A marine research institute keeps a long-term array of seabed pressure stations. Its own technicians need a free-fall deep ocean lander with a releasable data capsule. They will build four a year, service them on deck, and send each out again. Ship time costs more than hardware. Part of the record must therefore come home without a recovery cruise, and the lander itself must return on command.

It goes over the side of a general research ship, sinks unguided, and stands on soft, level mud. Two quartz pressure sensors are read every 15 minutes, and an echo sounder looks up through the water column. Nobody can reach the lander during its stay. On deck it must stand safely, and must not let go by accident.

Given interfaces:
- pressure sensors: 40 mm diameter, 150 mm long
- echo sounder: 135 mm flange, four M6 threads on an 80 mm square
- ship's acoustic deck unit: 9 to 14 kHz
- ship's beacon receiver: 154.585 MHz

The institute has a machine shop, a welding bay, a plastics and composites bench, printers and an electronics laboratory. Local firms offer casting, forging, moulding, forming, profile cutting, tube work, coating and circuit assembly.

| Target | Limit |
|---|---|
| Depth | 6,000 m |
| Stay on the seabed | 5 years |
| Launch mass | 450 kg at most |
| Plan size | inside a 2.0 m circle |
| Height with aerials | 3.2 m at most |
| Crane snatch in air | 2 g |
| Return from full depth | 4 hours from command |
| Release | no single failure may strand the lander |
| Parts and outside work | £80,000 each; whatever stays on the seabed must be cheap |

The designer's answer:

**Sinking, then floating home**

Six thousand metres of sea water press at 1,025 × 9.81 × 6,000, or about 600 bar. A motor down there needs a shaft seal that still works after five years. I would rather let weight take the lander down and buoyancy bring it up, so all it has to do is let go of something. What it leaves behind should be cheap: welded mild steel.

The ballast is a tripod, since three feet can't rock. Each foot is a turned steel disc of 240 by 100 mm on a radius of 750. With arms and hub the tripod comes to about 145 kg, or 145 × (1 − 1,025/7,850) = 126 kg in the sea.

The part that returns is an open cage with two rings of 1,500 mm, six uprights and an inner frame. It takes about 26 m of 40 × 5 mm tube. In 6061 aluminium that is 39 kg. The same tube in stainless would weigh 76 kg more in water, which is the whole lift of three large glass floats. So it is aluminium. The tubes are drilled to flood, because sealed ones would yield beside their welds.

A 432 mm glass sphere displaces 43.3 kg and weighs 17.9, so it lifts 25.4 kg. With three, I estimate 28 kg of lift once ballast and capsule are gone. Two would leave about 3 kg, and a climb that takes far longer than four hours.

Laid flat round the capsule, the floats would fit the 2 m circle, but they would cover the top, where the transducers need a clear view. I stand them on edge between the uprights and the inner posts. A 24 kg lead weight low in the cage keeps it upright at the surface. It costs 22 kg of lift, nearly one float.

**Holding on, and letting go**

Three fastenings, one at each leg, would all have to open. One tie on the axis needs only one event. It is an M12 swing bolt that pulls the cage down on three acetal seats. Their cones lie in radial slots in the ballast, which centre the cage even if welding has moved either frame.

One release on that tie would be a single point of failure. So the tie hangs from a short bar whose ends lie on two opposed hooks. When either opens, the bar tips and slides off the other.

At 2 g the ballast pulls 145 × 9.81 × 2 = 2,840 N, or 1,420 N on each hook. In the bar that gives 1,420 × 54 = 76,700 N mm on 705 mm³ at the pin hole, or 109 MPa, while 316 stainless yields at about 205.

Each hook is held shut by a burn wire: a current eats its bare ends in sea water, and nothing moves through a seal. The bar bears at most 28 mm inboard of the pivot, and the wire pulls at 120, so the wire sees 1,420 × 28/120 = 330 N against a rating of 1,000. The bar's end lies 18 mm inboard of the pivot and 18 below it. Friction at the toe alone would have to reach 1 to hold the hook shut. The load itself therefore opens it, whether that is the tie's full pull or only the cage's lift.

The tie must keep the 1,420 N tripod on its seats while it hangs from the crane, so I set it to 2 kN. The deck gives by an uncertain millimetre or two, so I can't count turns, and wet threads make torque a poor guide. Six disc springs lie in a cup 10.5 mm deep, which is their height at 2 kN. The technician runs the nut up until the rim closes. All this sits in an open stirrup on the hub, where it can be seen and reached.

On deck a pin through the cheeks lies 1 mm above each hook. If a wire breaks, the hook turns 1.4 degrees and stops; it needs 25 to drop the bar. A slip line draws both pins at launch.

**The capsule**

The capsule is a fourth 432 mm sphere, lying flat on a polyethylene collar on top of the cage. Three cones in radial slots locate it, because the collar shrinks in cold and under pressure. A stem carries a steel keel below it, which keeps the aerials up at the surface, where a satellite modem sends the record home. A burn wire holds the keel down.

A plug that pulls apart would be the simple way to pass data, but after five years its grip is unknown, and I expect only about 18 kg of lift. Data go by infrared through the glass instead, and no cable crosses the gap.

The wire is set to 500 N. Lowering through a wave can pull 1,000 N. The 310 N/mm spring then gives another 500/310 = 1.6 mm, while the cones are 18 mm high. The link is rated at 2,500 N.

**Glass, cells and one tube**

Titanium housings would stand the pressure, but glass spheres are cheaper and add lift. The logger's two main packs go in a 330 mm sphere, and the logger and each release channel in 254s. Each release has its own cells, board and transducer, so the two share no electronics.

The modem's board is long and narrow, and another sphere would need its own 300 mm carrier. I put it in an aluminium tube strapped to an upright. With 116 mm outside and 76 at the seals, the hoop stress is 2 × 60 × 58²/(58² − 38²) = 210 MPa, against a yield of about 276.

Logger, sensors and modem draw 1.12 mA on average. Over 43,800 hours that is 49 Ah. Two packs hold 102 Ah, of which cold and self-discharge leave 83. A release listens on 60 µA, or 2.6 Ah of 4.9. Its burn has a separate pack.

**Making four a year**

At this volume I avoid costly moulds. Tubes are sawn and coped, and the larger rings rolled. Plates are laser cut, and the cage is TIG welded in a jig. The protective shells are polyethylene, vacuum formed over plugs. All eight large shells, for floats and capsule, come off one plug and differ only in how they are trimmed and drilled. Inside, foam pads start 4 to 8 mm squeezed and follow the glass as it shrinks. Hooks are laser cut from 316 and reamed; guards, bushes and seats are turned acetal. Beacons, transducers, connectors, wire links and cells are bought.

Cables are moulded leads tied along spokes and posts. Inside a sphere, leads from the upper glass have coiled slack, so it lifts off while still plugged in. Each chassis unscrews from a bonded ledge to change cells.

Of the housings, the logger's goes into the cage first. The latch is built on the bench, bolted under the deck and locked with its safety pins. Then come battery, floats, releases and modem, then cables. The cage is set on the ballast and the tie drawn up. The capsule comes last, since the tie pulls the deck down. After recovery the cage stands on its three cones, which reach about 23 mm below the lowest housing.

**What holds and what doesn't**

- Depth: to be tested. The spheres are rated to 6,700 m, but the tube's screw holes raise its stress locally, perhaps past yield. That has to be worked out, and the ends thickened if need be, before a pressure test.
- Five years: met for the logger's cells, 49 Ah of 83, and the releases', 2.6 of 4.9. The capsule's and the beacons' are to be tested. Corrosion is to be tested. Two zinc discs of 0.4 kg give some 630 Ah, or 14 mA, which suits chipped paint but not large bare areas. The bare stainless bolted to the cage has to be added up, and the zinc matched to it.
- Launch mass: to be weighed. The budget is 338 kg; adding up the parts gives nearer 386, and the glass of a fourth float makes that 404. Its shell and mounts, stronger tubes and a second release must share the 46 kg that are left.
- Plan: met, 1.74 m over the feet and 1.8 m with the raised sling, of 2.0 allowed.
- Height: met, 2.87 m to the tip of the mast's whip, against 3.2.
- 2 g snatch: met in the latch when the lander hangs plumb, missed in the cage. The 2,840 N exceeds the tie's 2 kN, so the seats part for a moment, and the 55 mm cones keep them in line. Hanging aslant adds to the pull and is to be tested. I estimate that the tube beside the welds bears 1.5 g, so launches need calmer water or a softer hoist. The tubes that carry the sling must have at least 2/1.5 = 1.33 times the section modulus there, and more to match the mass that another float and release add, which costs some lift. A test lift at twice the lander's weight has to prove them.
- Return: to be tested. I expect 0.6 m/s, or 2.8 hours, after an 11-minute burn. Trials must also show that cage and capsule float upright.
- Release: missed. Channels and hooks are doubled, and each hook is to be tested alone, but bar and tie are shared. Once the capsule has gone, one flooded float also strands the lander: it loses 35 kg of lift, more than the 28 in hand. A second release, in series with the first, must free the cage if bar or tie sticks, and be locked on deck as the hooks are; how its lead parts has to be worked out. A fourth 432 mm float must be added, which leaves 28 + 25 − 35 = 18 kg, less its mounts, the stronger tubes and the second release; where it can sit without tipping the cage at the surface has to be worked out.
- Cost: not costed; the parts have to be priced against the £80,000 before release. Mild steel ballast, glass housings, a shared plug for the large shells and stock tube serve it.
- Mud: not shown. As drawn, 126 − 28 = 98 kg rest on the feet once the capsule has gone, or 7.1 kPa. The institute must give the mud's strength, and the feet grow if it is too low.
- Standing on deck: not shown. On its cones the cage tips over a line about 375 mm from the axis; the safe tilt and the lashings have to be worked out.
- Interfaces: met for the 40 by 150 mm sensors, the sounder's 135 mm flange and four M6 on 80 mm, the 9 to 14 kHz transducers and the mast beacon's 154.585 MHz. The capsule's beacon must be ordered for that frequency too.

There are two more weak spots. The sling sits on one side of the ring, so the lander hangs aslant and needs steadying lines. It could swing into someone, so three legs must meet over the centre of gravity; how they clear the beacons, and stay off the capsule under water, has to be worked out. And a forgotten safety pin disables its hook, so one fault in the other strands the lander. Worse, one line draws both, and if it parts or is forgotten, both hooks stay locked and the lander is stranded. So the crane must not let go until every pin is back on board.

The model that follows has none of these four changes yet. All four hold up its release: sling and tubes for the crew's sake, second release and float so that the lander comes home.

design.py (build123d, millimetres) builds the pieces and their assembly, and ends with product, the parts list, where each made piece names the folder of its shop programs. Part 1 of 4:

FILE: design.py
"""Deep ocean lander: a free-fall seabed pressure recorder with a releasable data capsule.

A buoyant tube cage is tied down to a steel tripod by a two-hook latch. A burn wire frees the capsule; either of two
more frees the tripod, and the cage floats home. Azimuths count from +x toward +y; the front leg stands at -90.
"""

from collections import defaultdict
from functools import cache
from math import acos, asin, atan2, cos, degrees, hypot, radians, sin, sqrt, tan

from build123d import *


# ---- Cage: aluminium tube that floods, and plate
TUBE_D, TUBE_WALL = 40, 5  # the wall bears a crane's snatch of 1.5 g beside the welds
COPE_D, COPE_EAR = 40.25, 11  # cutter, and how far a coped end stops short of the other tube's axis
BOW = 0.2  # what a ring's curve takes off a tube that meets it
FLOOD_D, FLOOD_FROM_END = 6, 60  # flood holes
RING_R, LOW_Z, TOP_Z = 750, 460, 1445
TOP_HOOP_R, LOW_HOOP_R, SPOKE_Z = 360, 260, 540
LEGS = (-90, 30, 150)
UPRIGHTS = range(-90, 270, 60)
SHORT_SPOKE_AZ, SHORT_SPOKE_L = -43, 160
MAST_AZ, MAST_D, MAST_WALL, MAST_L, MAST_SOCKET = 82, 48, 2, 455, 100
PLATE_T, PLATE_CORNER = 6, 5
TAB_W, TAB_HOLE = 44, 35
LUG_AZ, LUG_W, LUG_L = 5, 110, 100
DECK_W, DECK_L, DECK_T = 120, 550, 12
ANODE_D, ANODE_H, ANODES = 70, 15, 430
SLEEVE_D, SLEEVE_HOLE = 14, 14.25
DECK_Z = SPOKE_Z + TUBE_D / 2
TRIM_AZ, TRIM_R, TRIM_BOLTS, TRIM, TRIM_THREAD = 205, 292, 120, (110, 200, 98), 24  # trim weight
TRIM_TOP = SPOKE_Z - TUBE_D / 2 - PLATE_T
M3_HOLE, M4_HOLE, M6_HOLE, M8_HOLE, M12_HOLE, M16_HOLE = 3.4, 4.5, 6.6, 9, 13, 17.5
PITCH = {3: 0.5, 4: 0.7, 6: 1, 8: 1.25, 12: 1.75, 16: 2}

# ---- Ballast
FOOT_D, FOOT_H, FOOT_EDGE = 240, 100, 35
FOOT_THREAD, FOOT_DRILL = 31, 40  # M16
ARM_W, ARM_H, STEEL_T = 100, 160, 6
ARM_TOP = FOOT_H + ARM_H
LOWER_FLANGE_END, UPPER_FLANGE_END, WEB_END = 800, 820, 690
POST_D, POST_WALL = 60, 5
HUB_D, HUB_WALL, HUB_TOP_D, HUB_DRAIN = 140, 8, 200, 100
HUB_BASE_D = 300
STIRRUP_W, STIRRUP_H, STIRRUP_L, STIRRUP_CORNER, STIRRUP_HOLE = 100, 80, 90, 12, 16  # box section on the hub
STIRRUP_TOP = ARM_TOP + STEEL_T + STIRRUP_H
SEAT_D, SEAT_H = 48, 35
SEAT_HOLE, SEAT_SLOT, SEAT_TIP_D, SEAT_SPIGOT, SEAT_BORE = 30, 42, 18, 40, 10
SEAT_NOSE = 55  # reaches 23 below the logger's bowl, so that the recovered cage stands on its legs
SEAT_SPIGOT_D = TUBE_D - 2 * TUBE_WALL - 0.6
LEG_END = ARM_TOP + SEAT_H

# ---- Latch under the deck
BAR_Z, BAR_L, BAR_W, BAR_H = 460, 108, 28, 20
BAR_SLOT_L, BAR_SLOT_W, BAR_PIN_D, BAR_TILT = 72, 14.5, 12, 65  # it slips off a shut hook at about 50 degrees
BAR_PIN_HOLE = BAR_PIN_D - 0.03  # reamed for the pressed pin, which the cheeks also shut in
TIE_L, TIE_EYE_D, TIE_EYE_W, TIE_THREAD = 160, 25, 14, 135  # swing bolt DIN 444 LB M12
DISC_OD, DISC_ID, DISC_T, DISC_H, DISCS = 25, 12.2, 1.5, 1.75, 6  # DIN 2093 A25, 2.05 high when free and 1.75 under 2 kN
CUP_D, CUP_BORE, CUP_FLOOR, CUP_DEPTH, CUP_EDGE = 34, 26, 3, DISCS * DISC_H, 0.5  # sets the tie's 2 kN
CUSHION_T, CUSHION_SQUEEZE = 6, 0.6  # rubber under the tie's upper nut, which must not take the springs' load
PIVOT_Y, LEVER_T, LEVER_SWING = 72, 10, 35  # the toe leaves the bar at 25 degrees
LEVER_BOSS, LEVER_BORE, TAIL_L, TAIL_H, TAIL_THREAD = 15, 16, 120, 8, 13  # the link holds 0.15 of the toe's load
SHOULDER, SHOULDER_HEAD, SHOULDER_THREAD = (8, 12), (13, 5.5, 4), 11  # shoulder screw ISO 7379, M6
TAIL_END = TAIL_L - SHOULDER[1] / 2
TOE_TIP, TOE_DROP, TOE_H, HEEL_AT = -28, 18, 16, 10  # the bar bears at 45 degrees from the pivot, so friction can't lock the hook
PIVOT_Z = BAR_Z - BAR_H / 2 + TOE_DROP
SAFETY_AT, BACK_L, BACK_RAMP, BUMPER_AT = 40, 46, 9, 65  # along the tail: the deck safety pin, the raised back under it, and the bumper
SAFETY_D, SAFETY_GRIP, SAFETY_TIP, SAFETY_HEAD, SAFETY_BALL, SAFETY_RING = 8, 40, 8.5, (12, 2.5, 9), 3, (25, 1.8)  # detent pin
SAFETY_HOLE, SAFETY_GAP = 8.2, 1  # the pin lies free over the lever's back, which turns 1.4 degrees on to it if a link breaks
SAFETY_PULL = 60  # drawn so far, it is out of both cheeks, and its line takes it away over the lower ring
CHEEK_GAP, CHEEK_T, CHEEK_BEND, CHEEK_FLANGE = 30, 4, 4, 55
CHEEK_TOP_L, CHEEK_L, CHEEK_LOW, CHEEK_KNEE = 270, 440, 375, 410
ISOLATOR_T, LATCH_BOLTS = 3, (80, 200)
INSULATOR, INSULATOR_FLANGE, INSULATOR_HOLE = (11, 8.2, 11.5), (22, 2), 11.5  # shoulder washers that part the latch's bolts from the deck
CHEEK_TOP = DECK_Z - ISOLATOR_T
PIN_D, PIN_HEAD_D, PIN_HEAD_H, PIN_END_D, PIN_THREAD, PIN_RELIEF_D, PIN_RELIEF_L = 11.95, 18, 5, 8, 13, 6.2, 2  # M8 end
PIN_GRIP, PIN_HOLE, PIN_SLOT = CHEEK_GAP + 2 * CHEEK_T - 0.3, 12, (2, 2.5)
BUSH_D, BUSH_L, BUSH_SPIGOT, BUSH_BORE, BUSH_PRESS = 26, 9.6, 4.8, 12.2, 0.1  # loose enough for cold, depth and silt
ANCHOR_L, ANCHOR_H, ANCHOR_TOP, ANCHOR_BOLTS = 50, 15, 400, 32
LINK_W, LINK_CORNER, LINK_H, LINK_STUD, LINK_SOCKET = 27, 2, 30, 28, (18, 30)  # square, for a spanner of 27
LEVER_WIRE, CAPSULE_WIRE = (1.5, 2, 4), (2, 3, 3)  # burn wires: core, sheath, and the length that is left bare on each leg
LOOP_FOOT = 23  # between the legs, where a thimble's flange passes
THIMBLE_D, THIMBLE_L, THIMBLE_BORE, THIMBLE_ROOT, THIMBLE_GROOVE = 18, 11.8, 8.2, 13, 4
CAP_D, CAP_H, CAP_EDGE, CAP_COUNTERBORE = 135, 85, 10, 13
CAP_RECESS, CAP_FLOOR, CAP_DOOR, CAP_SCREWS, CAP_GRIP = 70, (45, 60), 66, 100, 49
CAP_SLOT, CAP_SLOT_LEAD = (56, LINK_W + 0.8), 2  # the link's holder turns 2 degrees in it
CAP_NOTCH, CAP_NOTCH_X, CAP_NOTCH_Z, CAP_NOTCH_CORNER, CAP_FUNNEL, CAP_SPRING_SEAT = 56, 18, 70, 12, 5, (19.5, 3)
CAP_LINK_Z, CAP_LINK_STUD = 74, 56  # the nut sets the capsule's link by 4 either way
LINK_SPRING, LINK_SPRING_SQUEEZE = (20, 8.5, 16), 1.6  # set to 500 N, over the capsule's lift and drag
LINK_CUSHION = (26, 8.5, CAP_LINK_Z - CAP_FLOOR[1] + 0.4)  # sponge under the link's holder, as fitted; 20 high when free
CAP_Z = DECK_Z + DECK_T

# ---- Glass spheres: outside diameter and wall
LARGE, MIDDLE, SMALL = (432, 14), (330, 12), (254, 9)
TAPE_W, TAPE_T = 50, 2
PORT_D, PORT_PITCH, PORT_HOLE, PORT_STUD, SPOT_D, SPOT = 11.11, 1.27, 11.5, 35, 30, 1  # 7/16-20 UNF bulkheads
BULKHEAD_H, PLUG_D, PLUG_L, PLUG_THREAD = 8, 20, 35, (10, 6)
ELBOW_D, ELBOW_H, ELBOW_L = 16, 27, 55
PAD_D, PAD_T, PAD_HOLE = 110, 25, 36
PORT_PAD, PORT_PADS = (150, 90, 20), 3  # a well in which fingers reach a plug's sleeve
CHASSIS_T, BEAD, LEAD_HOLE = 4, 5, 12
LEDGE_W, LEDGE_T, LEDGE_SCREWS_AZ = 16, 8, (30, 150, 270)
EQUATOR_CHASSIS_Z, CAPSULE_CHASSIS_Z = -10, -124

# ---- Shells: inside radius, crown radius, crown height, crown edge, draft, wall
LARGE_HAT = (222, 148, 236, 16, 12, 4)
RIBBED_HAT = (171, 110, 211, 10, 8, 4)
SMALL_HAT = (131, 72, 132, 6, 8, 3)
ROOT_R = 6  # where a smooth wall meets its flange, inside
LARGE_FLANGE, LARGE_BOLT = (250, 280), (256, 60)  # to the long flats and to the clipped corners; one bolt of eight
RIBBED_FLANGE, RIBBED_BOLT = (200, 225), (205, 45)
SMALL_FLANGE, SMALL_CORNER, SMALL_BOLTS = 300, 30, 250
RIBS, RIB_R, RIB_PATH_R, RIB_ARC = 12, 20, 160, 58
RIBBED_HOLE, RIBBED_HOLE_Z, RIBBED_HOLE_AZ = 34, 168, -45
NECK_HOLE, SIDE_HOLE, SIDE_PORT_UP = 104, 44, 35
BOSS_AZ, BOSS_AT, BOSS_R, BOSS_H, BOSS_EDGE, BOSS_DRAFT = 45, 113, 17, 72, 6, 12  # the boss on a small shell's shoulder, inside
NECK_PAD_D, NECK_PAD_T, BOSS_RELIEF = 132, 20, 78
FLOAT_X, FLOAT_Y, FLOAT_Z = -RING_R * cos(radians(30)) / 2, -(RING_R / 2 + TOP_HOOP_R) / 2, 1175
FLOAT_PLATE_H, SHELL_GAP = 190, 6
FLOAT_VENT, FLOAT_VENT_UP = 10, 8  # one on top and one underneath
POST_OFFSET = RING_R / 2 + FLOAT_Y  # the upright and the inner post stand this far to either side of a float's plates
RIBBED_Z, SHELF_W, SHELF_TIP, SHELF_START = 675, 150, 56, 190
RELEASES, RELEASE_R, CARRIER_RISE = ((180, 90), (60, 180)), 550, 8  # azimuth, and the way that the connector faces

# ---- White logger housing
BOWL_AT, BOWL_R, BOWL_WALL, BOWL_SKIRT, BOWL_DRAFT = (180, -450), 236, 4, 43, 3
BOWL_FLANGE_R, BOWL_BOLT_R, BOWL_BOLTS, BOWL_DRAIN = 272, 257, (-165, -110, -25, 30, 150), 40
LID_R, LID_T, LID_WING, LID_CORNER = 280, 10, ((-310, 70), (-310, -235)), 20
LID_Z = SPOKE_Z - TUBE_D / 2 - LID_T
LID_CABLE_AT, LID_CABLE_D, GROMMET_LIP = (-110, 115), 56, 4
FRONT_LID_BOLTS, SHORT_LID_BOLT = (430, 540), 385
CRADLE_OD, CRADLE_ID, CRADLE_T = 316, 232, 10
HANGER_D, HANGER_L, HANGER_R, HANGER_AZ, HANGER_THREAD = 20, 196, 142, (80, 180, -80), 24
SUNK_HOLE, SUNK_D, SUNK_L = 8.4, 17.9, 30  # countersunk screw ISO 10642 M8
LOGGER_Z = LID_Z - HANGER_L + sqrt(SMALL[0] ** 2 - CRADLE_ID**2) / 2
LOGGER_FACING, LOGGER_PORTS, LOGGER_PORT_UP = 135, (-100, -60, -20, 20, 60, 100), 30

# ---- Capsule
CAPSULE_TURN, COLLAR_Z, COLLAR_D, COLLAR_T = -15, 1470, 680, 50
CAPSULE_Z = COLLAR_Z + COLLAR_T + LARGE_HAT[5]
LOBE_AZ, LOBE_AT, LOBE_R, LOBE_BLEND = 135, 320, 80, 20
EYE_AZ, EYE_AT, EYE_SPAN, EYE_ROD, EYE_RISE, EYE_TAIL, EYE_THREAD = -45, 300, 120, 16, 36, 22, 83
EYE_NUT = (24, 8)  # thin nut ISO 4035 M16
REST_R = sqrt((TOP_HOOP_R - TUBE_D / 2) ** 2 - (TAB_W / 2) ** 2) - TAB_HOLE
REST_D, REST_CONE, REST_SLOT, REST_DEPTH, REST_THREAD = 40, (25, 14, 18), (38, 26), 20, 22
REST_H = COLLAR_Z - TOP_Z - PLATE_T / 2
CROWN_SLOT_W, CROWN_SLOT_L = 26, 55  # the fitted connector passes through it, and sinks into it if the sphere settles
WINDOW_D, WINDOW_DROP = 50, 104  # infrared window
HOOD, HOOD_SEAT = (30, 22, 15), 0.6  # a rubber ring, bonded to the glass in the window, with room for the sphere to settle
STEM_D, STEM_WALL, STEM_END = 85, 2, 740
STEM_FLANGE_D, STEM_ARM_W, STEM_BOLT_R, STEM_VENT = 115, 44, 118, 20
STEM_TOP = CAPSULE_Z - LARGE_HAT[2] - LARGE_HAT[5] - PLATE_T
KEEL_D, KEEL_H, KEEL_BORE, KEEL_BOLT = STEM_D - 2 * STEM_WALL - 0.6, 80, 8, 12
KEEL_POCKET, KEEL_POCKET_LEAD = (22.5, 13, 3.5), 1.5  # length, width and corner
KEEL_POCKET_DEPTH = KEEL_BOLT + THIMBLE_D / 2 + 0.3
CAPSULE_BEACON_AZ, CAPSULE_BEACON_AT, CAPSULE_BEACON, BEACON_SOCKET = 66, 290, (40, 670), (40.4, 40)
BEACON_BAND = (48, 225, 26)  # the union between the capsule beacon's two halves: diameter, height on the beacon, width
MAST_BEACON, BEACON_CROSS = (43, 610), 25
WHIP_L, WHIP_D, WHIP_BALL, GUARD_PLAY, SET_SCREW_L = 455, 3, 7, 0.3, 20
MAST_GUARD, CAPSULE_GUARD, GUARD_H, GUARD_EDGE = (105, 275), (82, 625), 26, 5  # diameter, and height on its beacon

# ---- Instruments
SOUNDER_AZ, SOUNDER_AT, SOUNDER_D, SOUNDER_H, SOUNDER_FLANGE, SOUNDER_BOLTS = -60, 550, 95, 160, (135, 14), 80
SOUNDER_PLATE, SOUNDER_PLATE_T, SOUNDER_TABS, SOUNDER_HOLE = (324, 220), 10, 80, 30
HEAD_D, HEAD_H = 100, 31  # release transducer
MODEM_AT, MODEM_TOP, MODEM_D, MODEM_L = (665, -82), 1545, 116, 360  # radially and sideways from its leg's spoke
MODEM_HEAD, MODEM_HEAD_BAND = ((88, 30), (105, 35)), (1.5, 6, 16)  # the band: how far it stands out, from, to
MODEM_BORE, SEAL_BORE, SEAL_BORE_L, MODEM_SCREW_R, MODEM_THREAD = 70, 76, 24, 51, 15
SEAL_LEAD = (1, 2)  # lead-in for the piston ring, across and along
END_T, END_SPIGOT_D, END_SPIGOT_L, END_RELIEF_D, HEAD_PORTS, END_PORTS = 22, 75.9, 20, 14, ((0, 0),), ((21, -13), (21, 13))
VALVE_PORT, VALVE_H, ROD_ANODE_AT, ROD_ANODE, ROD_ANODE_THREAD = (-24, 0), 14, (-12, 27), (25, 40, 12), 14  # on the connector cap
CORD, GLAND_W, GLAND_DEPTH, PISTON_RING, FACE_RING, PISTON_AT = 3, 3.4, 2.5, 70, 83, 9  # O-rings
BACKUP_T = 1.4
TRAY_X, TRAY_T, TRAY_W, TRAY_L, TRAY_FOOT, TRAY_SCREWS, TRAY_THREAD = -16, 4, 46, 280, 29, ((4, -14), (4, 14)), 9
TRAY_PACK_Z, TRAY_BOARD_Z = 70, 210
COIL_R, COIL_TURNS, COIL_Z = 24, 3, (306, 328)  # slack in the modem transducer's lead
SADDLES_Z, SADDLE_T, SADDLE_ENDS, BAND_T = (1385, 1330), 25, (8, 76), 0.8
WORM, WORM_HEAD, WORM_AZ = (15, 30), (8, 12), 85  # a band clip's housing, its screw's head, and their place round the case
SADDLE_L = hypot(RING_R - MODEM_AT[0], MODEM_AT[1])
STEP_W, STEP_L = 36, 76  # under the modem
SADDLE_AZ = degrees(atan2(MODEM_AT[1], MODEM_AT[0] - RING_R))
CLAMPS_Z, CLAMP_T, CLAMP_W, CLAMP_GAP, CLAMP_ENDS, CLAMP_BOLTS = (1060, 705), 20, 29, 2, (-118, 48, 88), (-98, -35, 28)
SENSOR_AT, SENSOR_D, SENSOR_L, CLAMP_PINCH = -70, 40, 150, 0.06
IR_L, IR_W = 60, 2 * (TOP_Z - PLATE_T / 2 - CAPSULE_Z + WINDOW_DROP)
CABLE_D, LEAD_D, ROPE_D, TIE_W, TIE_T = 7, 3, 20, 7.6, 1.5
CABLE_OFF, BURN_LEAD_D = TUBE_D / 2 + CABLE_D / 2 + 0.5, 5
CORE_D, CORE_PITCH = 1.8, 2.5
POST_TIES_Z, LINE_TIES_Z = (740, 860, 1000), (600, 800, 1020, 1170)
RING_TIES_AZ, RING_LINE_AZ, RING_LINE_UP = (116, 126, 160), range(90, 163, 6), 55  # a thin line lies along the back of the upper ring
SPOKE_TIES_R, HOOP_TIES_AZ = (450, 550), (-40, -5)
BURN_TIES_AZ, BURN_TIES_Z = {"A": (68, 48), "B": (245, 205, 170)}, {"A": (680, 1040), "B": (680,)}  # along the low hoop and up a post
GUY_Z, GUY_R, GUY_AZ, CROWN_PLUG_AZ = 545, 125, (139, -123), -135
GUY_EYE_D, GUY_EYE_ROD, GUY_EYE_Z, GUY_EYE_THREAD = 21, 4, 12, 14
SLING_AZ, SLING_APEX, ROPE_SAG, ROPE = (153, 145, 86), (890, 120, 1780), (35, 50, 65, 75, 55), "#e9cd6e plastic"

# ---- Boards and cells
BOARD_T, STANDOFF_H, STANDOFF_FLATS, BOARD_HOLE = 1.6, 10, 5.5, 3.2
CARD, CARD_HOLES = (100, 56), (90, 36)  # capsule board
ACOUSTIC_CARD, ACOUSTIC_HOLES = (130, 56), (120, 36)  # release and modem boards
LOGGER_CARD, LOGGER_HOLES = (110, 90), (100, 80)
ACOUSTIC_PLUGS = {"battery": (-59, 0), "head": (59, 6), "burn pack": (-47, -22), "burn": (30, -22), "sounder": (59, -6), "link": (-47, -22)}
CAPSULE_PLUGS = {"battery": (-44, 0), "modem": (-25, -21), "beacon": (8, 21)}
LOGGER_PLUGS = {"modem": (-15, -38), "burn": (22, -38), "infrared": (48, -15), "battery": (48, 15), "sensor 1": (22, 38), "sensor 2": (-15, 38)}
LOGGER_BURN_PLUG, LOGGER_BURN_PACK_AT, LOGGER_LEAD_AT = (-48, -22), (0, 0), (-84, 0)  # the capsule's burn has cells of its own, under the logger's deck
LOGGER_PACK, BURN_PACK, FLAT_PACK = (136, 102, 62), (104, 52, 52), (104, 52, 26)  # 12 D, 8 C and 4 C cells
PACK_EDGE, STRAP_PITCH, STRAP_W, STRAP_T, STRAP_SLOT = 10, 56, 4.8, 1.2, (8, 4)
CAPSULE_BOARD_AT, CAPSULE_PACK_AT, CAPSULE_LEAD_AT = (80, 0), (-22, 0), (0, 60)
SATELLITE_AT, AERIAL_AT, SATELLITE, SATELLITE_SCREWS = (-10, -85), (-95, 0), (70, 45, 18), 56
RELEASE_BOARD_AT, RELEASE_PACK_AT, RELEASE_LEAD_AT, BATTERY_PACKS_AT = (0, 42), (0, -35), (-80, 5), ((0, -57), (0, 57))
RELEASE_PACKS = (*BURN_PACK[:2], BURN_PACK[2] + FLAT_PACK[2])  # one on each side of the deck, in the same straps
AERIAL_L, DESICCANT = 270, (40, 24, 8)
SMALL_SLACK, LARGE_SLACK, SLACK_TURNS, SLACK_PITCH = (22, 23), (50, 170), 2, 5  # a lead's service loop: its radius, and how far in from the stud it hangs

BASE = (Align.CENTER, Align.CENTER, Align.MIN)
TOP = (Align.CENTER, Align.CENTER, Align.MAX)


def polar(r, azimuth):
    return r * cos(radians(azimuth)), r * sin(radians(azimuth))


def corners(x, y):
    """The four corners of a rectangle of these sides."""
    return [(i * x / 2, j * y / 2) for i, j in ((1, 1), (-1, 1), (-1, -1), (1, -1))]


def eight(x, y):
    """A flange's eight bolts: a pair at each clipped corner."""
    return corners(2 * x, 2 * y) + corners(2 * y, 2 * x)


def aimed(azimuth, up):
    """A frame at a sphere's centre whose z points at this spot."""
    return Rot(0, 0, azimuth) * Rot(0, 90 - up, 0)


def half_section(*points, rounds=()):
    """The (radius, z) outline of a turned piece; rounds are (point, radius)."""
    with BuildSketch(Plane.XZ) as section:
        Polygon(*points, align=None)
        for point, radius in rounds:
            fillet(section.vertices().sort_by_distance((*point, 0))[0], radius)
    return section.sketch


def cross_hole(d, z, length, along="Y"):
    """A hole of diameter d straight through the z axis."""
    with Locations((0, 0, z)):
        return Cylinder(d / 2, length, rotation=(90, 0, 0) if along == "Y" else (0, 90, 0), mode=Mode.PRIVATE)


# ================================================================ Cage

RING_FLOOD_AZ, HOOP_FLOOD_AZ, HALF_FLOOD_AZ = (15, 75, 165), (15, 135, 255), (15, 165)


def hoop(radius, arc, floods):
    with BuildPart() as ring:
        with BuildSketch(Plane.XZ):
            with Locations(Pos(radius, 0) * Rot(0, 0, -90)):
                Circle(TUBE_D / 2)
                Circle(TUBE_D / 2 - TUBE_WALL, mode=Mode.SUBTRACT)
        revolve(axis=Axis.Z, revolution_arc=arc)
        with Locations(*[Rot(0, 0, a) * Pos(radius, 0) * Rot(0, 0, 45) for a in floods]):
            Cylinder(FLOOD_D / 2, TUBE_D, align=TOP, mode=Mode.SUBTRACT)  # flood holes underneath
    return ring.part


def make_ring_half():
    return hoop(RING_R, 180, RING_FLOOD_AZ)


def make_top_hoop():
    return hoop(TOP_HOOP_R, 360, HOOP_FLOOD_AZ)


def make_low_hoop_half():
    return hoop(LOW_HOOP_R, 180, HALF_FLOOD_AZ)


def strut(start, end, copes, holes, d=TUBE_D, wall=TUBE_WALL, notch=None):
    """A straight tube along z. copes: (z, axis) of the tubes that it meets; holes: (d, z, axis);
    notch: the z of a third tube that comes in from +x."""
    with BuildPart() as tube:
        with BuildSketch(Plane.XY.offset(start)):
            Circle(d / 2)
            Circle(d / 2 - wall, mode=Mode.SUBTRACT)
        extrude(amount=end - start)
        for size, z, along in [(COPE_D, *cope) for cope in copes] + holes:
            add(cross_hole(size, z, 2 * d, along), mode=Mode.SUBTRACT)
        if notch is not None:
            with Locations(Plane.YZ * Pos(0, notch)):
                Cylinder(COPE_D / 2, d, align=BASE, mode=Mode.SUBTRACT)
    return tube.part


def spanning(length, first, second, holes=(), **more):
    """The sizes of a tube that is coped at both ends, between two axes this far apart."""
    floods = [(FLOOD_D, z, "Y") for z in (FLOOD_FROM_END, length - FLOOD_FROM_END)]
    return dict(start=COPE_EAR, end=length - COPE_EAR, copes=[(0, first), (length, second)], holes=floods + list(holes), **more)


UPRIGHT = spanning(TOP_Z - LOW_Z, "Y", "Y")
INNER_POST = spanning(TOP_Z - SPOKE_Z - BOW, "X", "Y", notch=TOP_Z - SPOKE_Z - BOW)
TOP_SPOKE = spanning(RING_R - TOP_HOOP_R - BOW, "Y", "Y", notch=RING_R - TOP_HOOP_R)
LOW_SPOKE = spanning(RING_R - LOW_HOOP_R, "Y", "X")
FRONT_SPOKE = spanning(RING_R - LOW_HOOP_R, "Y", "X", [(SLEEVE_HOLE, r - LOW_HOOP_R, "X") for r in FRONT_LID_BOLTS])
SHORT_SPOKE = dict(start=COPE_EAR, end=SHORT_SPOKE_L, copes=[(0, "Y")], holes=[(SLEEVE_HOLE, SHORT_LID_BOLT - LOW_HOOP_R, "X")])
SLEEVE = dict(start=0, end=TUBE_D, copes=[], holes=[], d=SLEEVE_D, wall=(SLEEVE_D - M8_HOLE) / 2)
LEG = dict(start=0, end=LOW_Z - LEG_END - COPE_EAR, copes=[(LOW_Z - LEG_END, "Y")], holes=[(M6_HOLE, SEAT_SPIGOT / 2, "X"), (FLOOD_D, LOW_Z - LEG_END - FLOOD_FROM_END, "Y")])
MAST = dict(start=0, end=MAST_L, copes=[(BOW / 2, "Y")], holes=[(M6_HOLE, MAST_L - MAST_SOCKET + BEACON_CROSS, "X"), (FLOOD_D, FLOOD_FROM_END, "Y")], d=MAST_D, wall=MAST_WALL)
STEM = dict(start=0, end=STEM_TOP - STEM_END, copes=[], holes=[(M8_HOLE, KEEL_BOLT, "Y")], d=STEM_D, wall=STEM_WALL)


def make_upright():
    return strut(**UPRIGHT)


def make_inner_post():
    return strut(**INNER_POST)


def make_top_spoke():
    return strut(**TOP_SPOKE)


def make_low_spoke():
    return strut(**LOW_SPOKE)


def make_front_spoke():
    return strut(**FRONT_SPOKE)


def make_short_spoke():
    return strut(**SHORT_SPOKE)


def make_leg():
    return strut(**LEG)


def make_mast():
    return strut(**MAST)


def make_sleeve():
    """Welded through a spoke, so that a bolt can't crush it."""
    return strut(**SLEEVE)


def make_float_plate():
    """About the float's centre; the straight edge is welded to a post."""
    edge = -FLOAT_X - sqrt((TUBE_D / 2) ** 2 - (POST_OFFSET - PLATE_T / 2) ** 2)
    with BuildPart() as plate:
        with BuildSketch():
            Rectangle(edge, FLOAT_PLATE_H, align=(Align.MIN, Align.CENTER))
            Circle(LARGE_HAT[0] + LARGE_HAT[5] + SHELL_GAP, mode=Mode.SUBTRACT)
            fillet(vertices().group_by(Axis.X)[0], PLATE_CORNER)
        extrude(amount=PLATE_T)
        with Locations(*[(LARGE_BOLT[0], side * LARGE_BOLT[1]) for side in (1, -1)]):
            Hole(M8_HOLE / 2)
    return plate.part


def make_shelf():
    """About the ribbed housing's centre; the notch is welded round a post."""
    shoulder = RIBBED_FLANGE[1] + PLATE_CORNER
    with BuildPart() as shelf:
        with BuildSketch():
            Polygon((SHELF_START, -SHELF_W / 2), (shoulder, -SHELF_W / 2), (-FLOAT_X, POST_OFFSET - SHELF_TIP / 2),
                    (-FLOAT_X, POST_OFFSET + SHELF_TIP / 2), (shoulder, SHELF_W / 2), (SHELF_START, SHELF_W / 2), align=None)
            fillet(vertices().group_by(Axis.X)[0], PLATE_CORNER)
            with Locations((-FLOAT_X, POST_OFFSET)):
                Circle(COPE_D / 2, mode=Mode.SUBTRACT)
        extrude(amount=PLATE_T)
        with Locations(*[(RIBBED_BOLT[0], side * RIBBED_BOLT[1]) for side in (1, -1)]):
            Hole(M8_HOLE / 2)
    return shelf.part


def make_carrier():
    """Spans from the top hoop to the ring, under a release housing."""
    reach = sqrt((TUBE_D / 2) ** 2 - CARRIER_RISE**2) + 0.1
    with BuildPart() as carrier:
        with BuildSketch():
            Circle(RING_R - reach)
            Circle(TOP_HOOP_R + reach, mode=Mode.SUBTRACT)
            Rectangle(RING_R, SMALL_FLANGE, align=(Align.MIN, Align.CENTER), mode=Mode.INTERSECT)
        extrude(amount=PLATE_T)
        with Locations((RELEASE_R, 0)):
            Hole(SMALL_HAT[0] + SMALL_HAT[5] + SHELL_GAP / 2)
            with PolarLocations(BOSS_AT, 4, BOSS_AZ):
                Hole(BOSS_RELIEF / 2)  # the lower shell's boss passes, whichever way it faces
            with Locations(*corners(SMALL_BOLTS, SMALL_BOLTS)):
                Hole(M8_HOLE / 2)
    return carrier.part


def make_tab():
    with BuildPart() as tab:
        with BuildSketch():
            Rectangle(TAB_HOLE, TAB_W, align=(Align.MIN, Align.CENTER))
            Circle(TAB_W / 2)
        extrude(amount=PLATE_T)
        Hole(M8_HOLE / 2)
    return tab.part


def make_lug():
    """Takes a steadying line on the lower ring."""
    root = RING_R - TUBE_D / 2
    with BuildPart() as lug:
        with BuildSketch():
            Polygon((root - LUG_L, 0), (root, -LUG_W / 2), (root, LUG_W / 2), align=None)
            fillet(vertices().sort_by(Axis.X)[0], PLATE_CORNER)
            Circle(root - 0.2, mode=Mode.INTERSECT)
        extrude(amount=PLATE_T)
        with Locations((root - TAB_HOLE, 0)):
            Hole(M12_HOLE / 2)
    return lug.part


def make_step():
    """Welded to an upright, at the origin; the modem's case stands on it."""
    with BuildPart() as step:
        with BuildSketch():
            with Locations((COPE_EAR, 0)):
                Rectangle(STEP_L - COPE_EAR, STEP_W, align=(Align.MIN, Align.CENTER))
            fillet(vertices().group_by(Axis.X)[-1], PLATE_CORNER)
            Circle(COPE_D / 2, mode=Mode.SUBTRACT)
        extrude(amount=PLATE_T)
    return step.part


def make_deck():
    with BuildPart() as deck:
        with BuildSketch():
            RectangleRounded(DECK_W, DECK_L, 2 * PLATE_CORNER)
        extrude(amount=DECK_T)
        with Locations(*corners(*LATCH_BOLTS)):
            Hole(INSULATOR_HOLE / 2)
        with GridLocations(0, CAP_SCREWS, 1, 2):
            Hole(6 / 2)  # tapped M6
        with GridLocations(0, ANODES, 1, 2):
            Hole(8 / 2)  # tapped M8; the anodes' seats are left bare
    return deck.part


def make_seat():
    """Plugs a leg; its cone finds the slot in the ballast and is the cage's foot on deck, and its bore floods the leg."""
    top = SEAT_H + SEAT_SPIGOT
    with BuildPart() as seat:
        revolve(half_section((SEAT_BORE / 2, -SEAT_NOSE), (SEAT_TIP_D / 2, -SEAT_NOSE), (SEAT_HOLE / 2 - 0.5, 0), (SEAT_D / 2, 0), (SEAT_D / 2, SEAT_H),
                             (SEAT_SPIGOT_D / 2, SEAT_H), (SEAT_SPIGOT_D / 2, top - 1), (SEAT_SPIGOT_D / 2 - 1, top), (SEAT_BORE / 2, top)), Axis.Z)
        add(cross_hole(M6_HOLE, SEAT_H + SEAT_SPIGOT / 2, SEAT_D, "X"), mode=Mode.SUBTRACT)
    return seat.part


# ================================================================ Ballast


def make_foot():
    r = FOOT_D / 2
    with BuildPart() as foot:
        revolve(half_section((0, 0), (r, 0), (r, FOOT_H), (0, FOOT_H), rounds=[((r, 0), FOOT_EDGE), ((r, FOOT_H), FOOT_EDGE)]), Axis.Z)
        with Locations((0, 0, FOOT_H)):
            Hole(16 / 2, FOOT_THREAD)  # tapped M16
            Hole((16 - PITCH[16]) / 2, FOOT_DRILL)
    return foot.part


def flat_bar(end, width, height, hole=0):
    """A length of flat bar along x, from the hub outward."""
    with BuildPart() as bar:
        with Locations((HUB_D / 2, 0, 0)):
            Box(end - HUB_D / 2, width, height, align=(Align.MIN, Align.CENTER, Align.MIN))
        if hole:
            with Locations((RING_R, 0)):
                Hole(hole / 2)
    return bar.part


def make_lower_flange():
    return flat_bar(LOWER_FLANGE_END, ARM_W, STEEL_T, M16_HOLE)


def make_upper_flange():
    """Three radial slots centre the cage, whatever welding has done to either frame."""
    with BuildPart() as flange:
        add(flat_bar(UPPER_FLANGE_END, ARM_W, STEEL_T))
        with BuildSketch():
            with Locations((RING_R, 0)):
                SlotOverall(SEAT_SLOT, SEAT_HOLE)
        extrude(amount=STEEL_T, mode=Mode.SUBTRACT)
    return flange.part


def make_web():
    return flat_bar(WEB_END, STEEL_T, ARM_H - 2 * STEEL_T)


BALLAST_POST = dict(start=0, end=ARM_H - 2 * STEEL_T, copes=[], holes=[], d=POST_D, wall=POST_WALL)
HUB = dict(start=0, end=ARM_H, copes=[], holes=[], d=HUB_D, wall=HUB_WALL)


def make_ballast_post():
    return strut(**BALLAST_POST)


def make_hub():
    return strut(**HUB)


def annulus(outside, inside, thickness):
    with BuildPart() as ring:
        Cylinder(outside / 2, thickness, align=BASE)
        Hole(inside / 2)
    return ring.part


def make_hub_base():
    return annulus(HUB_BASE_D, HUB_DRAIN, STEEL_T)


def make_hub_top():
    return annulus(HUB_TOP_D, M12_HOLE, STEEL_T)


def make_stirrup():
    """Takes the tie above the hub. Both ends are open, so that the nut and its springs are seen and reached from the side."""
    with BuildPart() as stirrup:
        with BuildSketch(Plane.XZ):
            RectangleRounded(STIRRUP_W, STIRRUP_H, STIRRUP_CORNER)
            RectangleRounded(STIRRUP_W - 2 * STEEL_T, STIRRUP_H - 2 * STEEL_T, STIRRUP_CORNER - STEEL_T, mode=Mode.SUBTRACT)
        extrude(amount=STIRRUP_L / 2, both=True)
        Hole(STIRRUP_HOLE / 2)
    return stirrup.part


# ================================================================ Latch

LINK_Y = PIVOT_Y + TAIL_L
BUMPER = Vector(BUMPER_AT, TAIL_H + PIN_D / 2).rotate(Axis.Z, LEVER_SWING)
PIN_PLACES = [(PIVOT_Y, PIVOT_Z), (PIVOT_Y + BUMPER.X, PIVOT_Z + BUMPER.Y)]
SAFETY_PLACE = (PIVOT_Y + SAFETY_AT, PIVOT_Z + LEVER_BOSS + SAFETY_GAP + SAFETY_D / 2)
ANCHOR_PLACES = [(LINK_Y + side * ANCHOR_BOLTS / 2, ANCHOR_TOP - ANCHOR_H / 2) for side in (-1, 1)]
CHEEK_BEND_Z = CHEEK_TOP - CHEEK_T - CHEEK_BEND


def cheek_face():
    """The upright part of a cheek, in (y, z)."""
    half = [(CHEEK_L / 2, CHEEK_LOW), (CHEEK_L / 2, CHEEK_KNEE), (CHEEK_TOP_L / 2, CHEEK_BEND_Z - 4 * CHEEK_T), (CHEEK_TOP_L / 2, CHEEK_BEND_Z)]
    with BuildSketch() as face:
        Polygon(*half, *[(-y, z) for y, z in reversed(half)], align=None)
        fillet(vertices().group_by(Axis.Y)[0], PLATE_CORNER)
        for places, d in ((PIN_PLACES, PIN_HOLE), (ANCHOR_PLACES, M6_HOLE), ([SAFETY_PLACE], SAFETY_HOLE)):
            with Locations(*[(side * y, z) for y, z in places for side in (1, -1)]):
                Circle(d / 2, mode=Mode.SUBTRACT)
    return face.sketch


def make_cheek():
    inner = CHEEK_GAP / 2
    centre = inner + CHEEK_T + CHEEK_BEND
    with BuildPart() as cheek:
        extrude(Plane.YZ.offset(inner) * cheek_face(), CHEEK_T, dir=(1, 0, 0))
        with BuildSketch(Plane.XZ):
            with Locations((centre, CHEEK_BEND_Z)):
                Circle(CHEEK_BEND + CHEEK_T)
                Circle(CHEEK_BEND, mode=Mode.SUBTRACT)
                Rectangle(centre, centre, align=(Align.MAX, Align.MIN), mode=Mode.INTERSECT)
            with Locations((centre, CHEEK_TOP)):
                Rectangle(CHEEK_FLANGE - centre, CHEEK_T, align=(Align.MIN, Align.MAX))
        extrude(amount=CHEEK_TOP_L / 2, both=True)
        with Locations(*[(x, y, CHEEK_TOP) for x, y in corners(*LATCH_BOLTS) if x > 0]):
            Hole(M8_HOLE / 2, CHEEK_T)
    return cheek.part


def make_isolator():
    """Keeps the stainless cheeks off the aluminium deck."""
    with BuildPart() as isolator:
        with BuildSketch():
            RectangleRounded(2 * CHEEK_FLANGE, CHEEK_TOP_L, PLATE_CORNER)
        extrude(amount=ISOLATOR_T)
        with Locations(*corners(*LATCH_BOLTS)):
            Hole(M8_HOLE / 2)
    return isolator.part


def make_lever():
    """A hook about its pivot: the toe carries the bar inboard of the pivot, so the load opens it once the tail is free."""
    throat, tip, sole = (-LEVER_BOSS, -TOE_DROP), (TOE_TIP, -TOE_DROP), -TOE_DROP - TOE_H
    nape, back = (BACK_L + BACK_RAMP, TAIL_H), (BACK_L, LEVER_BOSS)
    with BuildPart() as lever:
        with BuildSketch():
            Polygon((0, LEVER_BOSS), (-LEVER_BOSS, 0), throat, tip, (TOE_TIP, sole), (HEEL_AT, sole), (TAIL_END, -TAIL_H), (TAIL_END, TAIL_H), nape, back, align=None)
            for point, radius in ((throat, 1.5), (tip, 1.5), ((TOE_TIP, sole), 8), ((TAIL_END, -TAIL_H), 1.5), ((TAIL_END, TAIL_H), 1.5), (nape, 8), (back, 8)):
                fillet(vertices().sort_by_distance((*point, 0))[0], radius)
            Circle(LEVER_BOSS)
        extrude(amount=LEVER_T)
        Hole(LEVER_BORE / 2)
        with Locations(Plane.YZ.offset(TAIL_END) * Pos(0, LEVER_T / 2)):
            Cylinder(6 / 2, TAIL_THREAD, align=TOP, mode=Mode.SUBTRACT)  # tapped M6 for the thimble's shoulder screw
            Cylinder(5 / 2, TAIL_THREAD + 4, align=TOP, mode=Mode.SUBTRACT)
    return lever.part


def make_thimble():
    """Carries a burn link's loop, and keeps it off all metal: one on each lever's tail, and one on the keel's cross bolt."""
    with BuildPart() as thimble:
        Cylinder(THIMBLE_D / 2, THIMBLE_L)
        Cylinder(THIMBLE_D, THIMBLE_GROOVE, mode=Mode.SUBTRACT)
        Cylinder(THIMBLE_ROOT / 2, THIMBLE_GROOVE)
        Hole(THIMBLE_BORE / 2)
    return thimble.part


def make_bush():
    """Pressed into a lever from each side; the flange keeps the lever central, and a cheek keeps the bush in."""
    spigot = (LEVER_BORE + BUSH_PRESS) / 2
    with BuildPart() as bush:
        revolve(half_section((BUSH_BORE / 2, -BUSH_SPIGOT), (spigot - 0.5, -BUSH_SPIGOT), (spigot, 0.5 - BUSH_SPIGOT), (spigot, 0), (BUSH_D / 2, 0),
                             (BUSH_D / 2, BUSH_L), (BUSH_BORE / 2, BUSH_L)), Axis.Z)
    return bush.part


def make_latch_pin():
    """Pivot and bumper alike: a shoulder pin with a threaded end."""
    end, tip, relief = PIN_END_D / 2, -PIN_GRIP - PIN_THREAD, -PIN_GRIP - PIN_RELIEF_L
    with BuildPart() as pin:
        revolve(half_section((0, tip), (end - 1, tip), (end, tip + 1), (end, relief), (PIN_RELIEF_D / 2, relief), (PIN_RELIEF_D / 2, -PIN_GRIP), (PIN_D / 2 - 0.4, -PIN_GRIP),
                             (PIN_D / 2, 0.4 - PIN_GRIP), (PIN_D / 2, 0), (PIN_HEAD_D / 2, 0), (PIN_HEAD_D / 2, PIN_HEAD_H), (0, PIN_HEAD_H)), Axis.Z)
        with Locations((0, 0, PIN_HEAD_H)):
            Box(2 * PIN_HEAD_D, PIN_SLOT[0], PIN_SLOT[1], align=TOP, mode=Mode.SUBTRACT)
    return pin.part


def make_anchor():
    """Spaces the cheeks, and holds a burn link clear of them."""
    with BuildPart() as anchor:
        Box(CHEEK_GAP, ANCHOR_L, ANCHOR_H)
        Hole(M8_HOLE / 2)
        with Locations(*[Plane.YZ * Pos(side * ANCHOR_BOLTS / 2, 0) for side in (1, -1)]):
            Hole(M6_HOLE / 2)
    return anchor.part


def make_release_bar():
    """Lies on both toes; when either opens it tips and slides off the other."""
    with BuildPart() as bar:
        Box(BAR_L, BAR_W, BAR_H)
        with BuildSketch():
            SlotOverall(BAR_SLOT_L, BAR_SLOT_W)
        extrude(amount=BAR_H, both=True, mode=Mode.SUBTRACT)
        add(cross_hole(BAR_PIN_HOLE, 0, BAR_W), mode=Mode.SUBTRACT)
    return bar.part


def make_spring_cup():
    """Holds the tie's disc springs, and is as deep as they are high under 2 kN. The nut is run up until the rim closes on the stirrup,
    so the load is right however far the deck gives: 1.8 in the springs and about 1.9 in the cage, or a little over two turns."""
    r, bore, hole, top = CUP_D / 2, CUP_BORE / 2, M12_HOLE / 2, CUP_FLOOR + CUP_DEPTH
    with BuildPart() as cup:
        revolve(half_section((hole, 0), (r, 0), (r, top - CUP_EDGE), (r - CUP_EDGE, top), (bore + CUP_EDGE, top), (bore, top - CUP_EDGE), (bore, CUP_FLOOR), (hole, CUP_FLOOR)), Axis.Z)
    return cup.part


def make_link_cap():
    """The black cap on the deck, which holds the capsule's burn link. A funnel finds the link's stud, and the slot's flanks keep its square holder
    from turning with the nut. The door lets a spanner in, and the notch the plug."""
    r, (under, floor), (seat_d, seat_h), hole = CAP_D / 2, CAP_FLOOR, CAP_SPRING_SEAT, M8_HOLE / 2
    with BuildPart() as cap:
        revolve(half_section((CAP_RECESS / 2, 0), (r, 0), (r, CAP_H), (hole + CAP_FUNNEL, CAP_H), (hole + CAP_FUNNEL, floor), (hole, floor - CAP_FUNNEL),
                             (hole, under + seat_h), (seat_d / 2, under + seat_h), (seat_d / 2, under), (CAP_RECESS / 2, under), rounds=[((r, CAP_H), CAP_EDGE)]), Axis.Z)
        with BuildSketch(Plane.XY.offset(floor)):
            SlotOverall(*CAP_SLOT)
        extrude(amount=CAP_H, mode=Mode.SUBTRACT)
        chamfer(faces().sort_by(Axis.Z)[-1].inner_wires()[0].edges(), CAP_SLOT_LEAD)
        with Locations((0, 0, CAP_H)):
            with GridLocations(0, CAP_SCREWS, 1, 2):
                CounterBoreHole(M6_HOLE / 2, CAP_COUNTERBORE / 2, CAP_H - CAP_GRIP)
        Box(CAP_D, CAP_DOOR, under, align=(Align.MIN, Align.CENTER, Align.MIN), mode=Mode.SUBTRACT)
        with BuildSketch(Plane.XY.offset(CAP_NOTCH_Z)):
            with Locations((CAP_NOTCH_X, 0)):
                RectangleRounded(CAP_D, CAP_NOTCH, CAP_NOTCH_CORNER, align=(Align.MIN, Align.CENTER))
        extrude(amount=CAP_H, mode=Mode.SUBTRACT)
    return cap.part


# ================================================================ Shells, thermoformed in polyethylene


def root_section(reach, lean, grow):
    """Fills the corner between a wall that leans in and the flange; the fillet ends at the radius reach."""
    x, z = polar(2 * ROOT_R, lean)
    with BuildSketch() as root:
        Polygon((reach - x, 0), (reach, 0), (reach, ROOT_R), (reach - x, ROOT_R - z), align=None)
        with Locations((reach, ROOT_R)):
            Circle(ROOT_R - grow, mode=Mode.SUBTRACT)
    return root.sketch


def hat_section(hat, grow):
    """A dome with a flat crown: the inside, or the outside where grow is the wall."""
    radius, crown, height, edge, draft, _ = hat
    slope = tan(radians(draft))
    top = (crown + grow * (1 / cos(radians(draft)) - slope), height + grow)
    with BuildSketch() as section:
        Polygon((0, 0), (top[0] + top[1] * slope, 0), top, (0, top[1]), align=None)
        fillet(vertices().sort_by_distance((*top, 0))[0], edge + grow)
        Circle(radius + grow)
        if hat != RIBBED_HAT:
            lean = asin(ROOT_R / (radius + ROOT_R))
            add(root_section((radius + ROOT_R) * cos(lean), degrees(lean), grow))
        Rectangle(2 * radius, 2 * height, align=(Align.MIN, Align.MIN), mode=Mode.INTERSECT)
    return Plane.XZ * section.sketch


@cache
def hat_body(hat, grow=0):
    with BuildPart() as body:
        revolve(hat_section(hat, grow), Axis.Z)
        if hat == RIBBED_HAT:
            with BuildSketch():
                with Locations((RIB_PATH_R, 0)):
                    Circle(RIB_R + grow, align=Align.CENTER)
            rib = revolve(axis=Axis((0, 0, 0), (0, -1, 0)), revolution_arc=RIB_ARC, mode=Mode.PRIVATE)
            with PolarLocations(0, RIBS):
                add(rib)
        if hat == SMALL_HAT:
            top = (BOSS_R + grow * tan(radians(45 - BOSS_DRAFT / 2)), BOSS_H + grow)
            foot = (top[0] + top[1] * tan(radians(BOSS_DRAFT)), 0)
            boss = revolve(half_section((0, 0), foot, top, (0, top[1]), rounds=[(top, BOSS_EDGE + grow)]), Axis.Z, mode=Mode.PRIVATE)
            with Locations(polar(BOSS_AT, BOSS_AZ)):
                add(boss)
    return body.part


def clipped_square(flats, clips):
    """A square flange that stands on a corner, with its corners cut off."""
    with BuildSketch() as flange:
        Rectangle(2 * flats, 2 * flats, rotation=45)
        Rectangle(2 * clips, 2 * clips, mode=Mode.INTERSECT)
    return flange.sketch


def small_flange():
    with BuildSketch() as flange:
        RectangleRounded(SMALL_FLANGE, SMALL_FLANGE, SMALL_CORNER)
    return flange.sketch


def crown_slot():
    with BuildSketch() as slot:
        SlotCenterPoint(polar(CROWN_SLOT_L / 2, CROWN_PLUG_AZ), (0, 0), CROWN_SLOT_W)
    return slot.sketch


def shell(hat, flange, bolts, openings=(), slot=None):
    """Half a protective shell. openings: (d, frame), each cut along the frame's z; slot: a sketch that is cut out of the crown."""
    with BuildPart() as half:
        extrude(flange, hat[5])
        add(hat_body(hat, hat[5]))
        add(hat_body(hat), mode=Mode.SUBTRACT)
        with Locations(*bolts):
            Hole(M8_HOLE / 2)
        for d, frame in openings:
            with Locations(frame):
                Cylinder(d / 2, 2 * hat[0], align=BASE, mode=Mode.SUBTRACT)
        if slot:
            extrude(slot, 2 * hat[0], dir=(0, 0, 1), mode=Mode.SUBTRACT)
    return half.part


STEM_BOLTS = [polar(STEM_BOLT_R, a) for a in range(0, 360, 90)]
WINDOW = aimed(-EYE_AZ, degrees(asin(WINDOW_DROP / LARGE_HAT[0])))
FLOAT_OPENINGS = [(FLOAT_VENT, aimed(a, FLOAT_VENT_UP)) for a in (90, -90)]
GUY_EYES = [polar(GUY_R, a) for a in GUY_AZ]
CAPSULE_TOP_OPENINGS = [(M6_HOLE, Pos(*at)) for at in GUY_EYES]
CAPSULE_BASE_OPENINGS = [(STEM_VENT, Location()), (WINDOW_D, WINDOW)] + [(M8_HOLE, Pos(*at)) for at in STEM_BOLTS]
RIBBED_OPENINGS = [(PORT_PAD[1], Location()), (RIBBED_HOLE, Pos(0, 0, RIBBED_HOLE_Z) * aimed(RIBBED_HOLE_AZ, 0))]

SMALL_OPENINGS = [(NECK_HOLE, Location()), (SIDE_HOLE, aimed(0, SIDE_PORT_UP))]


def make_float_shell():
    return shell(LARGE_HAT, clipped_square(*LARGE_FLANGE), eight(*LARGE_BOLT), FLOAT_OPENINGS)


def make_capsule_top():
    return shell(LARGE_HAT, clipped_square(*LARGE_FLANGE), eight(*LARGE_BOLT), CAPSULE_TOP_OPENINGS, crown_slot())


def make_capsule_base():
    return shell(LARGE_HAT, clipped_square(*LARGE_FLANGE), eight(*LARGE_BOLT), CAPSULE_BASE_OPENINGS)


def make_ribbed_shell():
    return shell(RIBBED_HAT, clipped_square(*RIBBED_FLANGE), eight(*RIBBED_BOLT), RIBBED_OPENINGS)


def make_release_shell():
    return shell(SMALL_HAT, small_flange(), corners(SMALL_BOLTS, SMALL_BOLTS), SMALL_OPENINGS)


def bowl_body(grow=0):
    """A hemisphere on a short drafted skirt."""
    r = BOWL_R + grow
    x, z = polar(r, BOWL_DRAFT)
    tangent, rim = (x, BOWL_SKIRT + z), (x + (BOWL_SKIRT + z) * tan(radians(BOWL_DRAFT)), 0)
    with BuildPart() as body:
        with BuildSketch(Plane.XZ):
            with BuildLine():
                Polyline((0, BOWL_SKIRT + r), (0, 0), rim, tangent)
                RadiusArc(tangent, (0, BOWL_SKIRT + r), -r)
            make_face()
            add(root_section(rim[0] + (ROOT_R - grow) / cos(radians(BOWL_DRAFT)) - ROOT_R * tan(radians(BOWL_DRAFT)), BOWL_DRAFT, grow))
        revolve(axis=Axis.Z)
    return body.part


BOWL_HOLES = [polar(BOWL_BOLT_R, -a) for a in BOWL_BOLTS]  # as the bowl lies on its rim


def make_bowl():
    with BuildPart() as bowl:
        Cylinder(BOWL_FLANGE_R, BOWL_WALL, align=BASE)
        add(bowl_body(BOWL_WALL))
        add(bowl_body(), mode=Mode.SUBTRACT)
        with Locations(*BOWL_HOLES):
            Hole(M8_HOLE / 2)
        Hole(BOWL_DRAIN / 2)
    return bowl.part


LID_MOUNTS = [(0, -r) for r in FRONT_LID_BOLTS] + [polar(SHORT_LID_BOLT, SHORT_SPOKE_AZ)]
HANGERS = [polar(HANGER_R, LOGGER_FACING + a) for a in HANGER_AZ]


def make_lid():
    """About the bowl's centre, with a wing that reaches under the front spoke."""
    touch = [polar(LID_R, degrees(atan2(y, x)) + side * (90 - degrees(asin(LID_R / hypot(x, y))))) for (x, y), side in zip(LID_WING, (-1, 1))]
    with BuildPart() as lid:
        with BuildSketch():
            with BuildLine():
                FilletPolyline(touch[0], *LID_WING, touch[1], radius=LID_CORNER)
                ThreePointArc(touch[1], (LID_R, 0), touch[0])
            make_face()
        extrude(amount=LID_T, dir=(0, 0, 1))
        with Locations(*[polar(BOWL_BOLT_R, a) for a in BOWL_BOLTS], *[(x - BOWL_AT[0], y - BOWL_AT[1]) for x, y in LID_MOUNTS]):
            Hole(M8_HOLE / 2)
        with Locations(LID_CABLE_AT):
            Hole(LID_CABLE_D / 2)
        with Locations(*[(x, y, LID_T) for x, y in HANGERS]):
            CounterSinkHole(SUNK_HOLE / 2, SUNK_D / 2, counter_sink_angle=90)
    return lid.part


def make_pad():
    """Cushions a sphere's pole, and follows it as it shrinks at depth. Under a shock the sphere may settle on the shell, by 9 at most."""
    return annulus(PAD_D, PAD_HOLE, PAD_T)


def make_crown_pad():
    """A pad with a gap, which goes on over the capsule's connector once that is locked."""
    with BuildPart() as pad:
        add(make_pad())
        extrude(crown_slot(), PAD_T, dir=(0, 0, 1), mode=Mode.SUBTRACT)
    return pad.part


def make_port_pad():
    return annulus(*PORT_PAD)


def make_neck_pad():
    return annulus(NECK_PAD_D, NECK_HOLE, NECK_PAD_T)


def make_cradle():
    """Hangs from the lid, and holds the logger's sphere up against its pad; the bowl only covers it."""
    with BuildPart() as cradle:
        add(annulus(CRADLE_OD, CRADLE_ID, CRADLE_T))
        with Locations(*HANGERS):
            Hole(M8_HOLE / 2)
    return cradle.part


def make_hanger():
    with BuildPart() as hanger:
        Cylinder(HANGER_D / 2, HANGER_L, align=BASE)
        with Locations(Location(), Pos(0, 0, HANGER_L) * Rot(180, 0, 0)):
            Cylinder(8 / 2, HANGER_THREAD, align=BASE, mode=Mode.SUBTRACT)  # tapped M8
            Cylinder(6.8 / 2, HANGER_THREAD + 4, align=BASE, mode=Mode.SUBTRACT)
    return hanger.part


# ================================================================ Capsule

EYE_FEET = [tuple(Vector(EYE_AT, side * EYE_SPAN / 2).rotate(Axis.Z, EYE_AZ))[:2] for side in (1, -1)]


def make_collar():
    reach = COLLAR_D / 2 + LOBE_BLEND
    spread = degrees(acos((reach**2 + LOBE_AT**2 - (LOBE_R + LOBE_BLEND) ** 2) / (2 * reach * LOBE_AT)))
    blends = [polar(reach, LOBE_AZ + side * spread) for side in (-1, 1)]
    with BuildPart() as collar:
        with BuildSketch():
            Polygon((0, 0), blends[0], polar(LOBE_AT, LOBE_AZ), blends[1], align=None)
            with Locations(*blends):
                Circle(LOBE_BLEND, mode=Mode.SUBTRACT)
            Circle(COLLAR_D / 2)
            with Locations(polar(LOBE_AT, LOBE_AZ)):
                Circle(LOBE_R)
        extrude(amount=COLLAR_T)
        Hole(LARGE_HAT[0] + LARGE_HAT[5] + 2)
        with Locations(*eight(*LARGE_BOLT), polar(CAPSULE_BEACON_AT, CAPSULE_BEACON_AZ)):
            Hole(M8_HOLE / 2)
        with Locations(*EYE_FEET):
            Hole(M16_HOLE / 2)
        with Locations((*polar(CAPSULE_BEACON_AT, CAPSULE_BEACON_AZ), COLLAR_T)):
            Cylinder(BEACON_SOCKET[0] / 2, BEACON_SOCKET[1], align=TOP, mode=Mode.SUBTRACT)
        with BuildSketch():
            with PolarLocations(REST_R, len(LEGS), LEGS[0] - CAPSULE_TURN):
                SlotOverall(*REST_SLOT)  # for the rests' cones; radial, since cold and depth shrink the collar by 1%
        extrude(amount=REST_DEPTH, mode=Mode.SUBTRACT)
    return collar.part


def make_lifting_eye():
    """A U-bolt; z = 0 is the collar's top. The capsule hangs aslant from it, and bends its threads to 130 MPa at 2 g."""
    r, low = EYE_SPAN / 2, -COLLAR_T - EYE_TAIL
    with BuildPart() as eye:
        with BuildLine(Plane.XZ):
            Line((r, low), (r, EYE_RISE))
            CenterArc((0, EYE_RISE), r, 0, 180)
            Line((-r, EYE_RISE), (-r, low))
        with BuildSketch(Plane.XY.offset(low)):
            with Locations((r, 0)):
                Circle(EYE_ROD / 2)
        sweep()
    return eye.part


def make_rest():
    """Carries the collar and centres it; the cone lets go freely."""
    base, tip, height = REST_CONE
    with BuildPart() as rest:
        revolve(half_section((0, 0), (REST_D / 2, 0), (REST_D / 2, REST_H), (base / 2, REST_H), (tip / 2, REST_H + height), (0, REST_H + height)), Axis.Z)
        Cylinder(8 / 2, REST_THREAD, align=BASE, mode=Mode.SUBTRACT)  # tapped M8
        Cylinder(6.8 / 2, REST_THREAD + 4, align=BASE, mode=Mode.SUBTRACT)
    return rest.part


def make_stem():
    return strut(**STEM)


def make_stem_flange():
    """Its arms take the link's pull to the edge of the crown, where the shell is stiff."""
    with BuildPart() as flange:
        with BuildSketch():
            Circle(STEM_FLANGE_D / 2)
            for turn in (0, 90):
                SlotCenterToCenter(2 * STEM_BOLT_R, STEM_ARM_W, rotation=turn)
        extrude(amount=PLATE_T)
        Hole(STEM_VENT / 2)
        with Locations(*STEM_BOLTS):
            Hole(M8_HOLE / 2)
    return flange.part


def make_keel():
    """Keeps the capsule upright at the surface. The link's thimble, pushed home in its pocket, lies in line with the cross bolt. Inside the stem."""
    with BuildPart() as keel:
        Cylinder(KEEL_D / 2, KEEL_H, align=BASE)
        chamfer(edges().filter_by(GeomType.CIRCLE), 1)
        with BuildSketch():
            RectangleRounded(*KEEL_POCKET)
        extrude(amount=KEEL_POCKET_DEPTH, mode=Mode.SUBTRACT)
        chamfer(faces().sort_by(Axis.Z)[0].inner_wires()[0].edges(), KEEL_POCKET_LEAD)
        Hole(KEEL_BORE / 2)
        add(cross_hole(M8_HOLE, KEEL_BOLT, STEM_D), mode=Mode.SUBTRACT)
    return keel.part


def guard(d, beacon_d):
    """The white ring that fends a beacon off the ship's side."""
    bore = beacon_d / 2 + GUARD_PLAY / 2
    with BuildPart() as ring:
        revolve(half_section((bore, 0), (d / 2, 0), (d / 2, GUARD_H), (bore, GUARD_H), rounds=[((d / 2, z), GUARD_EDGE) for z in (0, GUARD_H)]), Axis.Z)
        with Locations(Plane.YZ * Pos(0, GUARD_H / 2)):
            Cylinder(6 / 2, d, align=BASE, mode=Mode.SUBTRACT)  # tapped M6
    return ring.part


def make_mast_guard():
    return guard(MAST_GUARD[0], MAST_BEACON[0])


def make_capsule_guard():
    return guard(CAPSULE_GUARD[0], CAPSULE_BEACON[0])


# ================================================================ Instruments and their mounts

INNER_TAB_R = TOP_HOOP_R + TUBE_D / 2 + TAB_HOLE
OUTER_TAB_R = sqrt((RING_R - TUBE_D / 2) ** 2 - (TAB_W / 2) ** 2) - TAB_HOLE
SOUNDER_MOUNTS = [(sqrt(r**2 - SOUNDER_TABS**2) - SOUNDER_AT, side * SOUNDER_TABS) for r in (INNER_TAB_R, OUTER_TAB_R) for side in (1, -1)]
MODEM_SCREWS = [polar(MODEM_SCREW_R, a) for a in range(0, 360, 90)]
